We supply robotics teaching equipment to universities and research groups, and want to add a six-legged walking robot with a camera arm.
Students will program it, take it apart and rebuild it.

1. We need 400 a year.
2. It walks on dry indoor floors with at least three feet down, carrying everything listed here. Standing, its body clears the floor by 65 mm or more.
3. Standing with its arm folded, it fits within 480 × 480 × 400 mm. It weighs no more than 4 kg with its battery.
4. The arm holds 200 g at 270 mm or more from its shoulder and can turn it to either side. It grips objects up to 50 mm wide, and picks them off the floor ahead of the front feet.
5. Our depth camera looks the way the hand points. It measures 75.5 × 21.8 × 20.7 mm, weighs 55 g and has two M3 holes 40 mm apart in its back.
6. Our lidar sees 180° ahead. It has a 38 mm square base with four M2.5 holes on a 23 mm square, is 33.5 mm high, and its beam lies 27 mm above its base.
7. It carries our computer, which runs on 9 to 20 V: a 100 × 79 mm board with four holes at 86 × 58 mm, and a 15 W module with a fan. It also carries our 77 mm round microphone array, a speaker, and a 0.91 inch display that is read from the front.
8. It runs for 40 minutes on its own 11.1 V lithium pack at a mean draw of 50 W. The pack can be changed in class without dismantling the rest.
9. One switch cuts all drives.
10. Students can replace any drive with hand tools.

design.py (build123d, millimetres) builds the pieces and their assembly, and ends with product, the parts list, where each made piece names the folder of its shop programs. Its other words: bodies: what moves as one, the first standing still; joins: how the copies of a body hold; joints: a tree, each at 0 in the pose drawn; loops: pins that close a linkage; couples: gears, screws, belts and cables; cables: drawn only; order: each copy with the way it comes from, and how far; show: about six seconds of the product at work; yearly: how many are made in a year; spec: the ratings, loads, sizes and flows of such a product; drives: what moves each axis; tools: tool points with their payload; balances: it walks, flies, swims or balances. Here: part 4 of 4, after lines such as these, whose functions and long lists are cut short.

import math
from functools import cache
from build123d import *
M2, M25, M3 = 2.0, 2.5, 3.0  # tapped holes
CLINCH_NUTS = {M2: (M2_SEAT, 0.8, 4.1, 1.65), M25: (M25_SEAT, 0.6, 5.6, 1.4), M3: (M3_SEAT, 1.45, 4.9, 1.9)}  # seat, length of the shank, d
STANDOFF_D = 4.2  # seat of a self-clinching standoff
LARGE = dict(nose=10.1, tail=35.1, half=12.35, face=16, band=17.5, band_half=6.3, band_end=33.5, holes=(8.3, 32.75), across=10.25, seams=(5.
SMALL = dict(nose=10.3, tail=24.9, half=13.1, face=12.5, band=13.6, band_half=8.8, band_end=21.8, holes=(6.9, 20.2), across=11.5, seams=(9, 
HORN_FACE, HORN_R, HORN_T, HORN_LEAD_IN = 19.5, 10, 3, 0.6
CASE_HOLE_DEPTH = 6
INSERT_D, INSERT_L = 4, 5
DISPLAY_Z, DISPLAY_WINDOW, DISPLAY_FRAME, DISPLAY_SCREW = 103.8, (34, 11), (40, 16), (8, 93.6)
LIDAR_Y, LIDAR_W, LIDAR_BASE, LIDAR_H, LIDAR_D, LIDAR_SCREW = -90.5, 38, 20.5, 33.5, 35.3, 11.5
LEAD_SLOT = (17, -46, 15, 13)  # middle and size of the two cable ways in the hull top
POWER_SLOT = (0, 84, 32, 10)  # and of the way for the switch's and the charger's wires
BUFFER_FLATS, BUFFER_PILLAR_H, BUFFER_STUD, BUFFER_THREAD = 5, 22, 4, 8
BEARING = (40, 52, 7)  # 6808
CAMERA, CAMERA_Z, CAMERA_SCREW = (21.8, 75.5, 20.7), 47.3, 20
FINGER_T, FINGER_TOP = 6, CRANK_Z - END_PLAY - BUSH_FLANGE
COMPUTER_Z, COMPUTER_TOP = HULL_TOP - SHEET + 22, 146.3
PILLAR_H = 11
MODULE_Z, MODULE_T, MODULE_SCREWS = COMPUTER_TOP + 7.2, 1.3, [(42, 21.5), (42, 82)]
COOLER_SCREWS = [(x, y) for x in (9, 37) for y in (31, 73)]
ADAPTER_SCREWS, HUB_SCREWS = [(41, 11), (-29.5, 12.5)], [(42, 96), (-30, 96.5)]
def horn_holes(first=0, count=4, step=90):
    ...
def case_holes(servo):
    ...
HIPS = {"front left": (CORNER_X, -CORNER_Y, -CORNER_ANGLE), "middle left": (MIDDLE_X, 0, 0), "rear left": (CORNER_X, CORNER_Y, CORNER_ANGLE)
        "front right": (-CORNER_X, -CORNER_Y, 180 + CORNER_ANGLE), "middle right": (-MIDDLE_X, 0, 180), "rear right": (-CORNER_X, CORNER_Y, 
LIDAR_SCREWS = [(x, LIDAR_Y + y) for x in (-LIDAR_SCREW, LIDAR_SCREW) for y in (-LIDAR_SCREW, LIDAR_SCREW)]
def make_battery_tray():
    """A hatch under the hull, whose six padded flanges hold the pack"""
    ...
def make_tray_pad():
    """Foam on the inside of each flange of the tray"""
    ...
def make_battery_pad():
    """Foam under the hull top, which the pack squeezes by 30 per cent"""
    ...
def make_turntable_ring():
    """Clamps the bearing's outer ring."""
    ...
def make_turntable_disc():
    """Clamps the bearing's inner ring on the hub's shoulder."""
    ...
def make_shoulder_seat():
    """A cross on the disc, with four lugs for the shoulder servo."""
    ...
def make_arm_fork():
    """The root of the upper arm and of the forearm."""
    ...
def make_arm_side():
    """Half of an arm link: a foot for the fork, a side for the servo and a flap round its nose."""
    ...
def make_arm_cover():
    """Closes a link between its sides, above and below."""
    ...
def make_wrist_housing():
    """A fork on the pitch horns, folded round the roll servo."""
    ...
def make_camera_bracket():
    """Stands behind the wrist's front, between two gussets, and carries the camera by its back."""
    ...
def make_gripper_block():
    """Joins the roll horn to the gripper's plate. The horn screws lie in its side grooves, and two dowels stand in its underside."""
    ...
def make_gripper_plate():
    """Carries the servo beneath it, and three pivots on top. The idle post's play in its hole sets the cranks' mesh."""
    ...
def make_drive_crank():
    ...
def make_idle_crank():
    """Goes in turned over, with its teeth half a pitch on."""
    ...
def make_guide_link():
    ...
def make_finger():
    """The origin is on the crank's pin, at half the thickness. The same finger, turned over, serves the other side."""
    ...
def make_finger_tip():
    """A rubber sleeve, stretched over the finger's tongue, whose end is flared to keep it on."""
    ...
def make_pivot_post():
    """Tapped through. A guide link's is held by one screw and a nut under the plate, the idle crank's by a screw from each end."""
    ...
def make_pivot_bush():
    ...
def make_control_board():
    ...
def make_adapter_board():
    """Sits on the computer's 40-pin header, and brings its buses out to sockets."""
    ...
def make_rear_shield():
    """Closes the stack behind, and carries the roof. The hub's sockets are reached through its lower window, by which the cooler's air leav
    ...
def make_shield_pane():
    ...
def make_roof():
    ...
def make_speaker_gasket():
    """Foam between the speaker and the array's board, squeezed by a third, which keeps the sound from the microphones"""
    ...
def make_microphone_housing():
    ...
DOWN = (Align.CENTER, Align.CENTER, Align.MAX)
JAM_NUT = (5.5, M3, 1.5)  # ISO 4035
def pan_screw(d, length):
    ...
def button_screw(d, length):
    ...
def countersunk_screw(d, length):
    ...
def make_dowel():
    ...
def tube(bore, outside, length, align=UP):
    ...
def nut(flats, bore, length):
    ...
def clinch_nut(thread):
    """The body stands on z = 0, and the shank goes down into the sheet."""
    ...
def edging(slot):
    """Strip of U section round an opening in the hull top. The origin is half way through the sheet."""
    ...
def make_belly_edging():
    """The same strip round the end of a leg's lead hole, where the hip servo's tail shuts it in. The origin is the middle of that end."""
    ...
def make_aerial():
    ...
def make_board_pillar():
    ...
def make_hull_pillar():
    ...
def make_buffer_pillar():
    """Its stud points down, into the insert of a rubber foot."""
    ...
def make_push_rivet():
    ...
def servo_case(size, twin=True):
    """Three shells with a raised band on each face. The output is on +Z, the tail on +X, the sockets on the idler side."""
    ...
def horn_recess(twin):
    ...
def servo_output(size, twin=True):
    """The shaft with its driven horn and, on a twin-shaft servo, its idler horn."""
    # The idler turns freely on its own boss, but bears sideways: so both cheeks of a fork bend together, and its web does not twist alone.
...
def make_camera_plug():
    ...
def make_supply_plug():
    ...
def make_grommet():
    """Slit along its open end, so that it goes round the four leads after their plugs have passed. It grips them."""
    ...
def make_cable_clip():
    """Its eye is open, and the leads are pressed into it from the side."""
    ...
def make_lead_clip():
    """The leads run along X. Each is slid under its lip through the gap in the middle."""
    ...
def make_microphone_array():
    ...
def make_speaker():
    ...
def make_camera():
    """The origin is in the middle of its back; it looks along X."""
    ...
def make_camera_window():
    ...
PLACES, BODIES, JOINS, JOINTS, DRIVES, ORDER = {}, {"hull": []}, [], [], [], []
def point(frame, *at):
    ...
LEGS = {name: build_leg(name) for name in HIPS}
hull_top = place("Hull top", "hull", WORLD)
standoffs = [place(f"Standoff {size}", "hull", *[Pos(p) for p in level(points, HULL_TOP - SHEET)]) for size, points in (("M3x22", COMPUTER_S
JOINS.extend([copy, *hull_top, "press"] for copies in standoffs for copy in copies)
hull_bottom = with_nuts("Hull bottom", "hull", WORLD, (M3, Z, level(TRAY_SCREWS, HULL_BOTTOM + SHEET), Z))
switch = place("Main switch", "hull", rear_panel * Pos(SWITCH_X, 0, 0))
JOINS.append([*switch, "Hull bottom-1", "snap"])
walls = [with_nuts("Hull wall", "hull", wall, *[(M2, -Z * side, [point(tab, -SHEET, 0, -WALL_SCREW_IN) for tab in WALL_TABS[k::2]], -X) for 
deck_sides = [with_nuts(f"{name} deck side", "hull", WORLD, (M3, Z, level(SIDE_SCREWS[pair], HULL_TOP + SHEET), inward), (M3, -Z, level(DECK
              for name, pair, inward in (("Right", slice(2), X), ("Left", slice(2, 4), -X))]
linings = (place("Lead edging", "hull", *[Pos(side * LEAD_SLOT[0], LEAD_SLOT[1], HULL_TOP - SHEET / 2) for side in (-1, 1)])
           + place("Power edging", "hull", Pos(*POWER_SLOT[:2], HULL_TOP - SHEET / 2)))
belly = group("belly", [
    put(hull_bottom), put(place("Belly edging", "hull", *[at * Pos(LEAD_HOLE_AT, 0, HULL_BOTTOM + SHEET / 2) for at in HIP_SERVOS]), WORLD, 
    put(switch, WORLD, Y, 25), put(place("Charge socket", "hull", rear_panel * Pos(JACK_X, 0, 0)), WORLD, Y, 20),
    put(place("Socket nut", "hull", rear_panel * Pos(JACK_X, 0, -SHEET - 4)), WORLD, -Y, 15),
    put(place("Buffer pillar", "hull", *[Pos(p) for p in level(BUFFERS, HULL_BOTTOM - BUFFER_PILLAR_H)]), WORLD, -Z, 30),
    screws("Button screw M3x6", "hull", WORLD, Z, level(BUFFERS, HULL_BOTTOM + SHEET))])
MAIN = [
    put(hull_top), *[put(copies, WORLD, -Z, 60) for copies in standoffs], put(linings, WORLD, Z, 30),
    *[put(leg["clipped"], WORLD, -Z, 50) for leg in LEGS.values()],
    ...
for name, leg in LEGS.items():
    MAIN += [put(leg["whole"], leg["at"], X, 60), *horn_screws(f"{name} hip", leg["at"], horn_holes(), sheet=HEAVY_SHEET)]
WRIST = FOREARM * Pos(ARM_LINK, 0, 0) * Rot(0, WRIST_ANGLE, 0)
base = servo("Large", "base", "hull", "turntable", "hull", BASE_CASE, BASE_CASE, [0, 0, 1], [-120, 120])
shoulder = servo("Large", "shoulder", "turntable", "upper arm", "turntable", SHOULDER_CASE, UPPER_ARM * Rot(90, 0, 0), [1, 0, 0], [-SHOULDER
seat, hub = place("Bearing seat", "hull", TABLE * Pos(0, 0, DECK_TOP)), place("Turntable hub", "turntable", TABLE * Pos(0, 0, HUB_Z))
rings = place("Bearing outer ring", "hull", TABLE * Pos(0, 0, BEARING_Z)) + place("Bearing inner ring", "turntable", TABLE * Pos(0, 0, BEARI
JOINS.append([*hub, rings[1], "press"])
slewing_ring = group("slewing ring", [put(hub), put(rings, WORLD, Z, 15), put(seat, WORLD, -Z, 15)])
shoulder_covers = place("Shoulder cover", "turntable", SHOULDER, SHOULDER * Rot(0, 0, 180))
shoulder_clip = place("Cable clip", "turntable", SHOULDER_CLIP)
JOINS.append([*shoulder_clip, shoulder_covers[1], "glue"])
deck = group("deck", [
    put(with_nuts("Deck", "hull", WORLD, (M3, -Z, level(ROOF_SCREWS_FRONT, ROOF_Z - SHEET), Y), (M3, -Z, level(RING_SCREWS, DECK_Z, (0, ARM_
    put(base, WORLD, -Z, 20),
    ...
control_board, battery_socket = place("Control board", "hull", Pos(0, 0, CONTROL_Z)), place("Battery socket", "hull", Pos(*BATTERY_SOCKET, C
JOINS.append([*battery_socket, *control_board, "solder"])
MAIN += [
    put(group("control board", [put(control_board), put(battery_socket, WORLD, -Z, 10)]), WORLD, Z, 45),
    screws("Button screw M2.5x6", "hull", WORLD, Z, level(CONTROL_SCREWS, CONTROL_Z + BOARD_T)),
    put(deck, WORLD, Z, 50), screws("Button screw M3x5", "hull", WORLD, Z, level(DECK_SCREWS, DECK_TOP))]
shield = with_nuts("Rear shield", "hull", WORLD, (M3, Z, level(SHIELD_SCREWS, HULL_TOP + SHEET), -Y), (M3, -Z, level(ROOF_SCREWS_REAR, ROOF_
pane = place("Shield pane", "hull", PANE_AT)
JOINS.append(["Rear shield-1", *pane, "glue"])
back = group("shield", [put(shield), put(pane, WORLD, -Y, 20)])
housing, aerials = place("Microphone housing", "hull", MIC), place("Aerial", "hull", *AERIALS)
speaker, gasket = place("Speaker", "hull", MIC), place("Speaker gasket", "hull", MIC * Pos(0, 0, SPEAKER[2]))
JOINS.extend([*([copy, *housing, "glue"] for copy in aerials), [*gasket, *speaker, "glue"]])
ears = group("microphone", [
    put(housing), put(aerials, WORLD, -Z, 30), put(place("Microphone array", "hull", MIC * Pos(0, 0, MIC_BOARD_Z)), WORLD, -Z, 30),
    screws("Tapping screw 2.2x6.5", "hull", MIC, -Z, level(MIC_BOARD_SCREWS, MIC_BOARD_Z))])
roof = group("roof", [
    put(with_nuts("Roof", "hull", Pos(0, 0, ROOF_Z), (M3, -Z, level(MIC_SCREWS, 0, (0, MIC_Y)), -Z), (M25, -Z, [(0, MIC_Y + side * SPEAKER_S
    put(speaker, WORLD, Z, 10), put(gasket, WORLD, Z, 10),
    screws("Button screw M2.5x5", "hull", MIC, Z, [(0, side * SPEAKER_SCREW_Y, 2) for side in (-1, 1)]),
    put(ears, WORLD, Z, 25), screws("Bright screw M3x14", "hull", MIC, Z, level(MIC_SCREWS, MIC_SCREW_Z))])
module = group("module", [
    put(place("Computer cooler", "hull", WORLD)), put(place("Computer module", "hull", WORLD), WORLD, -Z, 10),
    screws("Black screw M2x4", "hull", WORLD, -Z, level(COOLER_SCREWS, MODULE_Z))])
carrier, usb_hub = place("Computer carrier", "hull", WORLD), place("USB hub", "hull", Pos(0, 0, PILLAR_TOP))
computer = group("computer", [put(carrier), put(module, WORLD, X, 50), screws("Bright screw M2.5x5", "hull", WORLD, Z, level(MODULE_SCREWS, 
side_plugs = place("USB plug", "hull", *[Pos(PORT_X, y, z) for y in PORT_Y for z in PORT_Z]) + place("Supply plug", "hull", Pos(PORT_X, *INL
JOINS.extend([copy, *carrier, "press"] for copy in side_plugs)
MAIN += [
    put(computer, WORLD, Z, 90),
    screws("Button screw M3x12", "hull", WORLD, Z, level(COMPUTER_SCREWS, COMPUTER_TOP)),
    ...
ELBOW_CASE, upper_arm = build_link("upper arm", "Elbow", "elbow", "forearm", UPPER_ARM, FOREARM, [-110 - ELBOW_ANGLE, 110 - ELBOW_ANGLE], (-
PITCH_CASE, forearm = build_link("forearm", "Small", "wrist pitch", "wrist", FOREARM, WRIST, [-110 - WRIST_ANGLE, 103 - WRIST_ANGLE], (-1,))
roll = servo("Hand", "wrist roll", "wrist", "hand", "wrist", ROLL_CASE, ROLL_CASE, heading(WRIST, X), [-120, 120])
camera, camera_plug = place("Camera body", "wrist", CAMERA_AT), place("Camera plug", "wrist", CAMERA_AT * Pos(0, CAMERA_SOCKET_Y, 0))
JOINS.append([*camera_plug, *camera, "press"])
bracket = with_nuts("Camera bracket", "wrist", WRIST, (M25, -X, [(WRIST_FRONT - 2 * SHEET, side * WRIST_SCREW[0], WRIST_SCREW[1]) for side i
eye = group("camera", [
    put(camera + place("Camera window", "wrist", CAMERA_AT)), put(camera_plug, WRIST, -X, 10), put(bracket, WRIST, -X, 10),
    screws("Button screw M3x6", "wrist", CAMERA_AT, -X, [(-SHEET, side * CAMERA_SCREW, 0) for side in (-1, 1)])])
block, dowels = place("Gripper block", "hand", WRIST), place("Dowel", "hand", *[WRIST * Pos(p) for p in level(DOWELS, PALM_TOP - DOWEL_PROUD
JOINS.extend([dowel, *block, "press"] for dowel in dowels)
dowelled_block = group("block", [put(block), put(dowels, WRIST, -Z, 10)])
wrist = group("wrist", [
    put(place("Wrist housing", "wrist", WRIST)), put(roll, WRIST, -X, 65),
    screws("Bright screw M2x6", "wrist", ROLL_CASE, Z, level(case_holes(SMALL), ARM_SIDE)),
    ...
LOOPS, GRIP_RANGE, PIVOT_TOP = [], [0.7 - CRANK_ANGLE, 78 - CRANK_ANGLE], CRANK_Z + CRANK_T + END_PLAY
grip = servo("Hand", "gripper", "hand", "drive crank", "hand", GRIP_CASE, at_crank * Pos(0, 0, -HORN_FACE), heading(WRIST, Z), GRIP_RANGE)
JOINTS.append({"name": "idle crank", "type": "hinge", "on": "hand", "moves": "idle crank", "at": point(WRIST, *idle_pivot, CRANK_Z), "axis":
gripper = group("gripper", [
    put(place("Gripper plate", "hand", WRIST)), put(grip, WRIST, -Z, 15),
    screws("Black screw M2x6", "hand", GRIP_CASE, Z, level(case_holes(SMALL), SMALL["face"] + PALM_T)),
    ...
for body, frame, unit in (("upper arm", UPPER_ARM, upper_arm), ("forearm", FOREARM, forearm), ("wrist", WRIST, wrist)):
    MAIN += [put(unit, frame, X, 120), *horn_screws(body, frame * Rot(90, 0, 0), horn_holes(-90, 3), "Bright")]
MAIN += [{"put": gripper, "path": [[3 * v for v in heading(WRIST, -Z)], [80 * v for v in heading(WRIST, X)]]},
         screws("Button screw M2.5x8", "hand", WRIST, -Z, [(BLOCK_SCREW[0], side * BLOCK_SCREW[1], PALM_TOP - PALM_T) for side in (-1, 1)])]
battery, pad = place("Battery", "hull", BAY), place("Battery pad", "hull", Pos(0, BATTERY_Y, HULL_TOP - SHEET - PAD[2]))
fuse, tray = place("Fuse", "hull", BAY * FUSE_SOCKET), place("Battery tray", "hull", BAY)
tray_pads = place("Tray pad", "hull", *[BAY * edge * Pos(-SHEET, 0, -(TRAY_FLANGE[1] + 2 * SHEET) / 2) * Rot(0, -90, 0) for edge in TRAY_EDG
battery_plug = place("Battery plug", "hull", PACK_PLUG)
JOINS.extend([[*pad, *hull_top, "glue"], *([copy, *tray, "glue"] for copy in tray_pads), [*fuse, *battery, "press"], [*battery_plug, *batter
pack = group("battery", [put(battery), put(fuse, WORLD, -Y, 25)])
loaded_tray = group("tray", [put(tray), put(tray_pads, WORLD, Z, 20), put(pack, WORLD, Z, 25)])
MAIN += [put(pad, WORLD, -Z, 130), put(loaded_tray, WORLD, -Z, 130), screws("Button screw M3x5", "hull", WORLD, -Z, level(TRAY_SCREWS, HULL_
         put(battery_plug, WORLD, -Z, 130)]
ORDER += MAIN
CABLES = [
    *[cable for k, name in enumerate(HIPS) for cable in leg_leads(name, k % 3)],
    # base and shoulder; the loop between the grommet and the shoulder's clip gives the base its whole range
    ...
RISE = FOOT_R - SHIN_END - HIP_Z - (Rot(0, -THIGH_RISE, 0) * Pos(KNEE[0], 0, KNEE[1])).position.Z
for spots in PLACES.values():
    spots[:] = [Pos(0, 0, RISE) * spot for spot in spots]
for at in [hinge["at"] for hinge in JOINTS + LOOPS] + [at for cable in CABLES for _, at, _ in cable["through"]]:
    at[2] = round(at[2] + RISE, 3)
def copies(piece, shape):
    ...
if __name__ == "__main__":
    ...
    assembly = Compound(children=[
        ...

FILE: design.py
        *copies("Turntable ring", make_turntable_ring()),  # Turntable ring
        *copies("Turntable disc", make_turntable_disc()),  # Turntable disc
        *copies("Shoulder seat", make_shoulder_seat()),  # Shoulder seat
        *copies("Control board", make_control_board()),  # Control board
        *copies("Rear shield", make_rear_shield()),  # Rear shield
        *copies("Shield pane", make_shield_pane()),  # Shield pane
        *copies("Microphone housing", make_microphone_housing()),  # Microphone housing
        *copies("Roof", make_roof()),  # Roof
        *copies("Adapter board", make_adapter_board()),  # Adapter board
        *copies("Arm side", make_arm_side()),  # Arm side
        *copies("Arm cover", make_arm_cover()),  # Arm cover
        *copies("Arm fork", make_arm_fork()),  # Arm fork
        *copies("Camera bracket", make_camera_bracket()),  # Camera bracket
        *copies("Wrist housing", make_wrist_housing()),  # Wrist housing
        *copies("Gripper block", make_gripper_block()),  # Gripper block
        *copies("Gripper plate", make_gripper_plate()),  # Gripper plate
        *copies("Drive crank", make_drive_crank()),  # Drive crank
        *copies("Pivot post", make_pivot_post()),  # Pivot post
        *copies("Idle crank", make_idle_crank()),  # Idle crank
        *copies("Finger", make_finger()),  # Finger
        *copies("Finger tip", make_finger_tip()),  # Finger tip
        *copies("Guide link", make_guide_link()),  # Guide link
        *copies("Pivot bush", make_pivot_bush()),  # Pivot bush
        *copies("Speaker gasket", make_speaker_gasket()),  # Speaker gasket
        *copies("Battery pad", make_battery_pad()),  # Battery pad
        *copies("Battery tray", make_battery_tray()),  # Battery tray
        *copies("Tray pad", make_tray_pad()),  # Tray pad
        *copies("Large servo case", servo_case(LARGE)),  # Large servo case
        *copies("Large servo output", servo_output(LARGE)),  # Large servo output
        *copies("Foot insert", tube(M3, INSERT_D, INSERT_L, DOWN)),  # Foot insert
        *copies("Clinch nut M2", clinch_nut(M2)),  # Clinch nut M2
        *copies("Servo plug", keyed_plug()),  # Servo plug
        *copies("Push rivet", make_push_rivet()),  # Push rivet
        *copies("Standoff M3x22", tube(M3, STANDOFF_D, 22)),  # Standoff M3x22
        *copies("Standoff M2.5x6", tube(M25, STANDOFF_D, 6)),  # Standoff M2.5x6
        *copies("Clinch nut M3", clinch_nut(M3)),  # Clinch nut M3
        *copies("Main switch", make_switch()),  # Main switch
        *copies("Lead edging", edging(LEAD_SLOT)),  # Lead edging
        *copies("Power edging", edging(POWER_SLOT)),  # Power edging
        *copies("Belly edging", make_belly_edging()),  # Belly edging
        *copies("Charge socket", make_jack()),  # Charge socket
        *copies("Socket nut", nut(13, 8, 4)),  # Socket nut
        *copies("Lidar", make_lidar()),  # Lidar
        *copies("Signal plug", keyed_plug()),  # Signal plug
        *copies("Display", make_display()),  # Display
        *copies("Bearing outer ring", tube(48.3, *BEARING[1:])),  # Bearing outer ring
        *copies("Bearing inner ring", tube(BEARING[0], 43.7, BEARING[2])),  # Bearing inner ring
        *copies("Hull pillar", make_hull_pillar()),  # Hull pillar
        *copies("Buffer pillar", make_buffer_pillar()),  # Buffer pillar
        *copies("Lead clip", make_lead_clip()),  # Lead clip
        *copies("Dowel", make_dowel()),  # Dowel
        *copies("Aerial", make_aerial()),  # Aerial
        *copies("Microphone array", make_microphone_array()),  # Microphone array
        *copies("Clinch nut M2.5", clinch_nut(M25)),  # Clinch nut M2.5
        *copies("Speaker", make_speaker()),  # Speaker
        *copies("Computer cooler", make_cooler()),  # Computer cooler
        *copies("Computer module", make_module()),  # Computer module
        *copies("Computer carrier", make_computer()),  # Computer carrier
        *copies("USB hub", make_usb_hub()),  # USB hub
        *copies("USB plug", make_usb_plug()),  # USB plug
        *copies("Supply plug", make_supply_plug()),  # Supply plug
        *copies("Board pillar", make_board_pillar()),  # Board pillar
        *copies("Elbow servo case", servo_case(SMALL)),  # Elbow servo case
        *copies("Elbow servo output", servo_output(SMALL)),  # Elbow servo output
        *copies("Small servo case", servo_case(SMALL)),  # Small servo case
        *copies("Small servo output", servo_output(SMALL)),  # Small servo output
        *copies("Cable clip", make_cable_clip()),  # Cable clip
        *copies("Grommet", make_grommet()),  # Grommet
        *copies("Hand servo case", servo_case(SMALL, twin=False)),  # Hand servo case
        *copies("Hand servo output", servo_output(SMALL, twin=False)),  # Hand servo output
        *copies("Camera body", make_camera()),  # Camera body
        *copies("Camera plug", make_camera_plug()),  # Camera plug
        *copies("Camera window", make_camera_window()),  # Camera window
        *copies("Jam nut", nut(*JAM_NUT)),  # Jam nut
        *copies("Battery", make_battery()),  # Battery
        *copies("Battery socket", make_battery_socket()),  # Battery socket
        *copies("Battery plug", make_battery_plug()),  # Battery plug
        *copies("Fuse", make_fuse()),  # Fuse
        *copies("Black screw M2x4", pan_screw(2, 4)),  # Black screw M2x4
        *copies("Black screw M2x5", pan_screw(2, 5)),  # Black screw M2x5
        *copies("Black screw M2x6", pan_screw(2, 6)),  # Black screw M2x6
        *copies("Black screw M2.5x5", pan_screw(2.5, 5)),  # Black screw M2.5x5
        *copies("Black screw M3x6", pan_screw(3, 6)),  # Black screw M3x6
        *copies("Bright screw M2.5x5", pan_screw(2.5, 5)),  # Bright screw M2.5x5
        *copies("Bright screw M2x4", pan_screw(2, 4)),  # Bright screw M2x4
        *copies("Bright screw M2x6", pan_screw(2, 6)),  # Bright screw M2x6
        *copies("Bright screw M3x14", pan_screw(3, 14)),  # Bright screw M3x14
        *copies("Bright screw M3x16", pan_screw(3, 16)),  # Bright screw M3x16
        *copies("Bright screw M3x4", pan_screw(3, 4)),  # Bright screw M3x4
        *copies("Bright screw M3x5", pan_screw(3, 5)),  # Bright screw M3x5
        *copies("Bright screw M3x6", pan_screw(3, 6)),  # Bright screw M3x6
        *copies("Button screw M2.5x5", button_screw(2.5, 5)),  # Button screw M2.5x5
        *copies("Button screw M2.5x6", button_screw(2.5, 6)),  # Button screw M2.5x6
        *copies("Button screw M2.5x8", button_screw(2.5, 8)),  # Button screw M2.5x8
        *copies("Button screw M3x12", button_screw(3, 12)),  # Button screw M3x12
        *copies("Button screw M3x14", button_screw(3, 14)),  # Button screw M3x14
        *copies("Button screw M3x5", button_screw(3, 5)),  # Button screw M3x5
        *copies("Button screw M3x6", button_screw(3, 6)),  # Button screw M3x6
        *copies("Countersunk screw M2x6", countersunk_screw(2, 6)),  # Countersunk screw M2x6
        *copies("Tapping screw 2.2x6.5", pan_screw(2.2, 6.5)),  # Tapping screw 2.2x6.5
    ])


def made(material, finish, *names):
    return {name: {"folder": name.lower().replace(" ", "_"), "material": material, "finish": finish} for name in names}


def tapped(d, start, end):
    return {"male": False, "d": d, "pitch": {2: 0.4, 2.5: 0.45, 3: 0.5}[d], "from": list(start), "to": list(end)}


def servo_pieces(kind, name, size, twin, grams):
    sides, face, seat = (1, -1)[:1 + twin], size["face"], HORN_FACE - horn_recess(twin)
    case = [tapped(M2, (x, y, side * face), (x, y, side * (face - CASE_HOLE_DEPTH))) for x, y in case_holes(size) for side in sides]
    horns = [tapped(M2, (x, y, side * HORN_FACE), (x, y, side * (HORN_FACE - HORN_T))) for x, y in horn_holes() for side in sides]
    shaft = [tapped(M3, (0, 0, side * seat), (0, 0, side * (seat - 7))) for side in sides]
    return {f"{kind} servo case": {"bought": name, "finish": "#262626 plastic", "material": "PA6-GF30", "grams": grams[0], "threads": case},
            f"{kind} servo output": {"bought": name, "finish": "#1c1c1c paint", "material": "aluminium 6061-T6", "grams": grams[1], "threads": horns + shaft}}


SILVER, BLACK = "aluminium", "#222222 anodised aluminium"
SCREW_KINDS = {"Black": ("ISO7045", "blackened steel"), "Bright": ("ISO7045", "zinc steel"), "Button": ("ISO7380", "blackened steel"), "Countersunk": ("ISO10642", "blackened steel"),
               "Tapping": ("TAPPING", "zinc steel")}
DEPTH_CAMERA = "structured-light depth camera, USB 5 V 1.6 W"
PIECES = {
    **made("aluminium 5052-H32", SILVER, "Hip fork", "Servo seat", "Thigh", "Thigh cover", "Knee guard", "Shin", "Foot holder", "Hull top", "Hull bottom", "Hull wall", "Battery tray",
           "Left deck side", "Right deck side", "Deck", "Turntable ring", "Turntable disc", "Shoulder seat", "Shoulder cover", "Arm fork", "Arm side", "Arm cover", "Wrist housing", "Rear shield", "Roof"),
    **made("aluminium 5052-H32", BLACK, "Camera bracket", "Gripper plate", "Guide link"),
    **made("aluminium 6061-T6", BLACK, "Gripper block", "Drive crank", "Idle crank", "Finger", "Bearing seat", "Turntable hub"),
    **made("brass C360", "nickel", "Pivot post", "Pivot bush"),
    **made("rubber NR", "black rubber", "Foot", "Finger tip"),
    **made("foam", "black rubber", "Battery pad", "Speaker gasket", "Tray pad"),
    **made("acrylic", "#0b1d45 plastic", "Shield pane"),
    **made("ABS", "#242424 plastic", "Microphone housing"),
    **made("FR4", "#141414 plastic", "Control board", "Adapter board"),
    **made("stainless steel 304", "steel", "Horn shim"),
    **servo_pieces("Large", "twin-shaft bus servo 35 kg cm, 9 to 12.6 V, with horns", LARGE, True, (58, 6)),
    **servo_pieces("Elbow", "twin-shaft bus servo 21 kg cm, 0.35 s for 60 degrees, steel gears, 9 to 12.6 V, with horns", SMALL, True, (37, 5)),
    **servo_pieces("Small", "twin-shaft bus servo 12 kg cm, 9 to 12.6 V, with horns", SMALL, True, (31, 5)),
    **servo_pieces("Hand", "single-shaft bus servo 12 kg cm, 9 to 12.6 V, with horn", SMALL, False, (31, 3)),
    **{name: {"bought": f"{SCREW_KINDS[name.split()[0]][0]} {name.split()[-1]}", "finish": SCREW_KINDS[name.split()[0]][1]} for name in PLACES if " screw " in name},
    "Servo plug": {"bought": "keyed three-pin plug of a servo lead, 2 mm pitch, 3 A", "finish": "white plastic", "material": "PA6", "grams": 0.3},
    "Signal plug": {"bought": "keyed four-pin plug of a lead, 1.5 mm pitch", "finish": "white plastic", "material": "PA6", "grams": 0.3},
    "Camera plug": {"bought": "USB type C plug of a lead", "finish": "black plastic", "material": "PVC", "grams": 2},
    "Push rivet": {"bought": "nylon push rivet 3 x 4.5", "finish": "black plastic", "material": "PA6", "grams": 0.1},
    "Foot insert": {"bought": "INSERT M3x5"},
    "Standoff M3x22": {"bought": "STANDOFF M3x22", "finish": "blackened steel"},
    "Standoff M2.5x6": {"bought": "STANDOFF M2.5x6"},
    "Dowel": {"bought": "ISO2338 2.5x6"},
    "Hull pillar": {"bought": "hexagon pillar M2 x 32, tapped at both ends", "finish": "blackened steel", "material": "brass C360", "grams": 1.8,
                    "threads": [tapped(M2, (0, 0, side * LARGE["face"]), (0, 0, side * (LARGE["face"] - CASE_HOLE_DEPTH))) for side in (-1, 1)]},
    **{f"Clinch nut M{d:g}": {"bought": f"miniature self-clinching nut M{d:g}", "finish": "blackened steel", "material": "free-cutting steel 11SMnPb30", "threads": [tapped(d, (0, 0, body), (0, 0, -shank))]}
       for d, (_, shank, _, body) in CLINCH_NUTS.items()},
    "Board pillar": {"bought": "hexagon pillar M2.5 x 11, male and female", "finish": "blackened steel", "material": "brass C360", "grams": 1.2,
                     "threads": [tapped(M25, (0, 0, PILLAR_H), (0, 0, PILLAR_H - 6)), {**tapped(M25, (0, 0, 0), (0, 0, -4)), "male": True}]},
    "Buffer pillar": {"bought": "steel hexagon pillar M3 x 22, male and female", "finish": "blackened steel", "material": "free-cutting steel 11SMnPb30", "grams": 3.5,
                      "threads": [tapped(M3, (0, 0, BUFFER_PILLAR_H), (0, 0, BUFFER_PILLAR_H - BUFFER_THREAD)), {**tapped(M3, (0, 0, 0), (0, 0, -BUFFER_STUD)), "male": True}]},
    "Bearing outer ring": {"bought": "ball bearing 6808-2RS, 40 x 52 x 7", "finish": "steel", "material": "bearing steel 100Cr6", "grams": 19},
    "Bearing inner ring": {"bought": "ball bearing 6808-2RS, 40 x 52 x 7", "finish": "steel", "material": "bearing steel 100Cr6", "grams": 14},
    "Main switch": {"bought": "snap-in rocker switch 27.5 x 11, 30 A 14 V DC", "finish": "black plastic", "material": "PA6", "grams": 8},
    "Charge socket": {"bought": "JACK 5.5x2.1"},
    "Jam nut": {"bought": "ISO4035 M3", "finish": "zinc steel"},
    "Socket nut": {"bought": "ISO4035 M8x1"},
    "Battery": {"bought": "lithium polymer pack 11.1 V 3500 mAh 25C, with fuse holder and a 60 A protection board that balances the cells and reads its thermistor", "finish": "#1f3f8f plastic", "grams": 270},
    "Battery socket": {"bought": "XT60 male connector for a board, upright, 30 A", "finish": "yellow plastic", "material": "PA6", "grams": 4},
    "Battery plug": {"bought": "XT60 female plug of the pack's lead, 30 A", "finish": "yellow plastic", "material": "PA6", "grams": 4},
    "Fuse": {"bought": "mini blade fuse 30 A 32 V", "finish": "green plastic", "material": "PA6", "grams": 0.6},
    "Aerial": {"bought": "self-adhesive foil aerial 2.4 and 5 GHz", "finish": "black plastic", "grams": 0.3},
    **{f"{way} edging": {"bought": "grommet strip for 1.5 mm sheet, cut to length", "finish": "black rubber", "material": "rubber EPDM", "grams": 0.4} for way in ("Lead", "Power", "Belly")},
    "Display": {"bought": "OLED display module 0.91 inch, I2C, 3.3 V 0.1 W", "finish": "#0a1622 plastic", "grams": 6,
                "threads": [tapped(M3, (x, 0, DISPLAY_SCREW[1] - DISPLAY_Z), (x, 5, DISPLAY_SCREW[1] - DISPLAY_Z)) for x in (-DISPLAY_SCREW[0], DISPLAY_SCREW[0])]},
    "Lidar": {"bought": "time-of-flight lidar 12 m, serial output, 5 V 0.9 W", "finish": "#181818 plastic", "grams": 47, "threads": [tapped(M25, (x, y - LIDAR_Y, 0), (x, y - LIDAR_Y, 6)) for x, y in LIDAR_SCREWS]},
    "Computer carrier": {"bought": "carrier board for a GPU module, 100 x 79, 9 to 20 V, with storage and wireless card", "finish": "#161616 plastic", "grams": 95,
                         "threads": [tapped(M25, (x, y, z), (x, y, z - 5.5)) for holes, z in ((ADAPTER_SCREWS + HUB_SCREWS, COMPUTER_TOP), (MODULE_SCREWS, MODULE_Z)) for x, y in holes]},
    "Computer module": {"bought": "GPU computer module, 70 x 45, 15 W", "finish": "#5a5444 plastic", "grams": 20},
    "Computer cooler": {"bought": "heat sink with fan, 5 V 0.5 W, for a GPU module", "finish": "#2c2c2c paint", "material": "aluminium 6063-T6", "grams": 60,
                        "threads": [tapped(M2, (x, y, MODULE_Z + MODULE_T), (x, y, MODULE_Z + MODULE_T + 4)) for x, y in COOLER_SCREWS]},
    "USB plug": {"bought": "angled USB type A plug of a lead", "finish": "black plastic", "material": "PVC", "grams": 3},
    "Supply plug": {"bought": "barrel plug 5.5 x 2.5 of a lead, 5 A", "finish": "black plastic", "material": "PVC", "grams": 2},
    "Grommet": {"bought": "slit oval grommet 14.4 x 7 for 1.5 mm sheet", "finish": "black rubber", "material": "rubber EPDM", "grams": 0.3},
    "Cable clip": {"bought": "self-adhesive stand-off cable clip, open, for 6 mm", "finish": "black plastic", "material": "PA6", "grams": 0.4},
    "Lead clip": {"bought": "self-adhesive clip for flat cable 8.5 x 1.4", "finish": "black plastic", "material": "PA6", "grams": 0.2},
    "USB hub": {"bought": "four-port USB hub module with 5 V 5 A converter", "finish": "#1a1a1a plastic", "grams": 22},
    "Microphone array": {"bought": "six-microphone array module with sound card, USB 5 V 1 W", "finish": "#101010 plastic", "grams": 25},
    "Speaker": {"bought": "box speaker 4 ohm 3 W", "finish": "black plastic", "grams": 30},
    "Camera body": {"bought": DEPTH_CAMERA, "finish": SILVER, "grams": 52, "threads": [tapped(M3, (0, y, 0), (6, y, 0)) for y in (-CAMERA_SCREW, CAMERA_SCREW)]},
    "Camera window": {"bought": DEPTH_CAMERA, "finish": "#1a1a1a plastic", "grams": 3},
}


def stride(lifted, swing, lift):
    """A tripod gait: one tripod is raised and swung ahead, while the other pushes back."""
    move = {}
    for k, (name, (x, _, _)) in enumerate(HIPS.items()):
        ahead = 1 if k % 2 == lifted else -1
        move[f"{name} swing"] = -math.copysign(1, x) * ahead * swing
        move[f"{name} lift"] = lift if ahead > 0 else 0
        move[f"{name} knee"] = -lift / 2 if ahead > 0 else 0
    return move


SHOW = [
    {"move": {**stride(0, 0, 28), "base": 35}, "seconds": 0.4}, {"move": {**stride(0, 14, 0), "base": 60}, "seconds": 0.4},
    {"move": {**stride(1, 0, 28), "base": 0}, "seconds": 0.4}, {"move": {**stride(1, 14, 0), "base": -60}, "seconds": 0.4},
    {"move": {**stride(0, 0, 28), "base": -25}, "seconds": 0.4}, {"move": {**stride(0, 0, 0), "base": 0}, "seconds": 0.3},
    {"move": {"shoulder": 127, "elbow": -42, "wrist pitch": -22, "gripper": 38}, "seconds": 1.2},
    {"move": {"gripper": -25}, "seconds": 0.5},
    {"move": {"shoulder": 60, "elbow": -45, "wrist pitch": -25, "wrist roll": 90, "base": 65}, "seconds": 1.1},
    {"move": {"gripper": 20}, "seconds": 0.3},
    {"move": {"shoulder": 0, "elbow": 0, "wrist pitch": 0, "wrist roll": 0, "base": 0, "gripper": 0}, "seconds": 1}]

product = {
    "name": "Hexapod robot with camera arm",
    "yearly": 400,
    "pieces": PIECES,
    "bodies": BODIES,
    # Every screw in metal goes in with a medium thread-locker.
    "joins": JOINS,

    # The ranges are each joint's own. Over the hull the arm can meet the microphone housing, the deck and the legs: the controller keeps it off them.
    "joints": JOINTS,
    "loops": LOOPS,
    "couples": [{"follows": "idle crank", "drive": "gripper", "ratio": -1, "between": ["Idle crank-1", "Drive crank-1"]}],
    # With 200 g at full reach the shoulder needs 1.2 N m, the elbow 0.76 and the wrist 0.42: each is within its rating.
    "drives": DRIVES,
    "tools": [{"on": "Gripper plate-1", "at": point(Pos(0, 0, RISE) * WRIST, 148, 0, FINGER_TOP - FINGER_T / 2), "payload_kg": 0.2}],
    "balances": True,
    # Rails
    #   11.1 V, 14 A in the heaviest step and 30 A for long: pack (87 A) with its protection board (60 A) and 30 A fuse, 14 AWG wires to XT60 J1 (30 A, 60 A peak),
    #     30 A main switch on XT60 J2, plane of the control board. The main switch cuts every drive.
    #     The controller reads each servo's load on the bus and holds their sum to 24 A, which leaves 6 A for computer and hub.
    #   11.1 V, 3 A each: 22 servo outlets, each with its own slow 3 A fuse (F2 to F23), 3 A contacts in a JST PHD socket, and 22 AWG lead.
    #     No lead draws more even at stall, so no load on a foot opens a fuse: only a short does.
    #   11.1 V, 5 A each: computer (J4) and hub (J5), each with its own slow 5 A fuse (F24, F25), 10 A JST VH socket and 18 AWG lead.
    #     The carrier feeds the 15 W module, 7.1 W of fan, camera, array, speaker, lidar and display through a 90 per cent converter, and 6.5 W of storage, wireless
    #     and its own: 29.5 W, or 3.1 A from a pack that is down to 9.6 V. The hub's converter takes 2.9 A there when it gives its 5 V and 5 A.
    #   12.6 V, 2 A: the pack's own constant-current, constant-voltage charger, charge socket, J3, resettable fuse F1, the pack. D1 shorts a reversed plug.
    #   5 V, 2 A and 3.3 V, 0.8 A: U2 and U3 on the control board, for buzzer, bus, controller and inertial sensor.
    # Drives: each servo holds its own bridge, position sensor and stall cut-out, and has no brake. Buffers U4 and U5 serve the one bus.
    #   A large servo takes 1.24 A at its rated torque and 3 A at stall, and has an outlet to itself.
    #   Legs: J6 to J8 and J11 to J13, with three flat three-wire leads each, to swing, lift and knee.
    #   Arm: J9, a lead each to base and shoulder; J10, one to elbow and on to wrist pitch, one to wrist roll and on to gripper. Such a pair stalls at 2.2 A.
    #   At the boards the leads end in their sockets, and only the pack's plug is drawn
    # Sensors: camera and microphone array on the computer's USB, speaker on the array; on the adapter board, the display at J2 (JST PH; I2C) and the lidar at J4 (JST ZH; serial, 5 V).
    #   The control board talks to the computer by J14 (USB), and to a service cable by J15, the TVS array U8 and its own bridge U7. The fan and the two aerials are plugged on the carrier.
    "cables": CABLES,
    "order": ORDER,
    "show": SHOW,
    "spec": {"grams": 3400, "volts": 11.1, "watts": 50, "run_hours": 0.67,
             "loads": [{"on": "Foot-2", "newtons": 17, "way": [0, 0, 1]}, {"on": "Gripper plate-1", "newtons": 5}]},
}
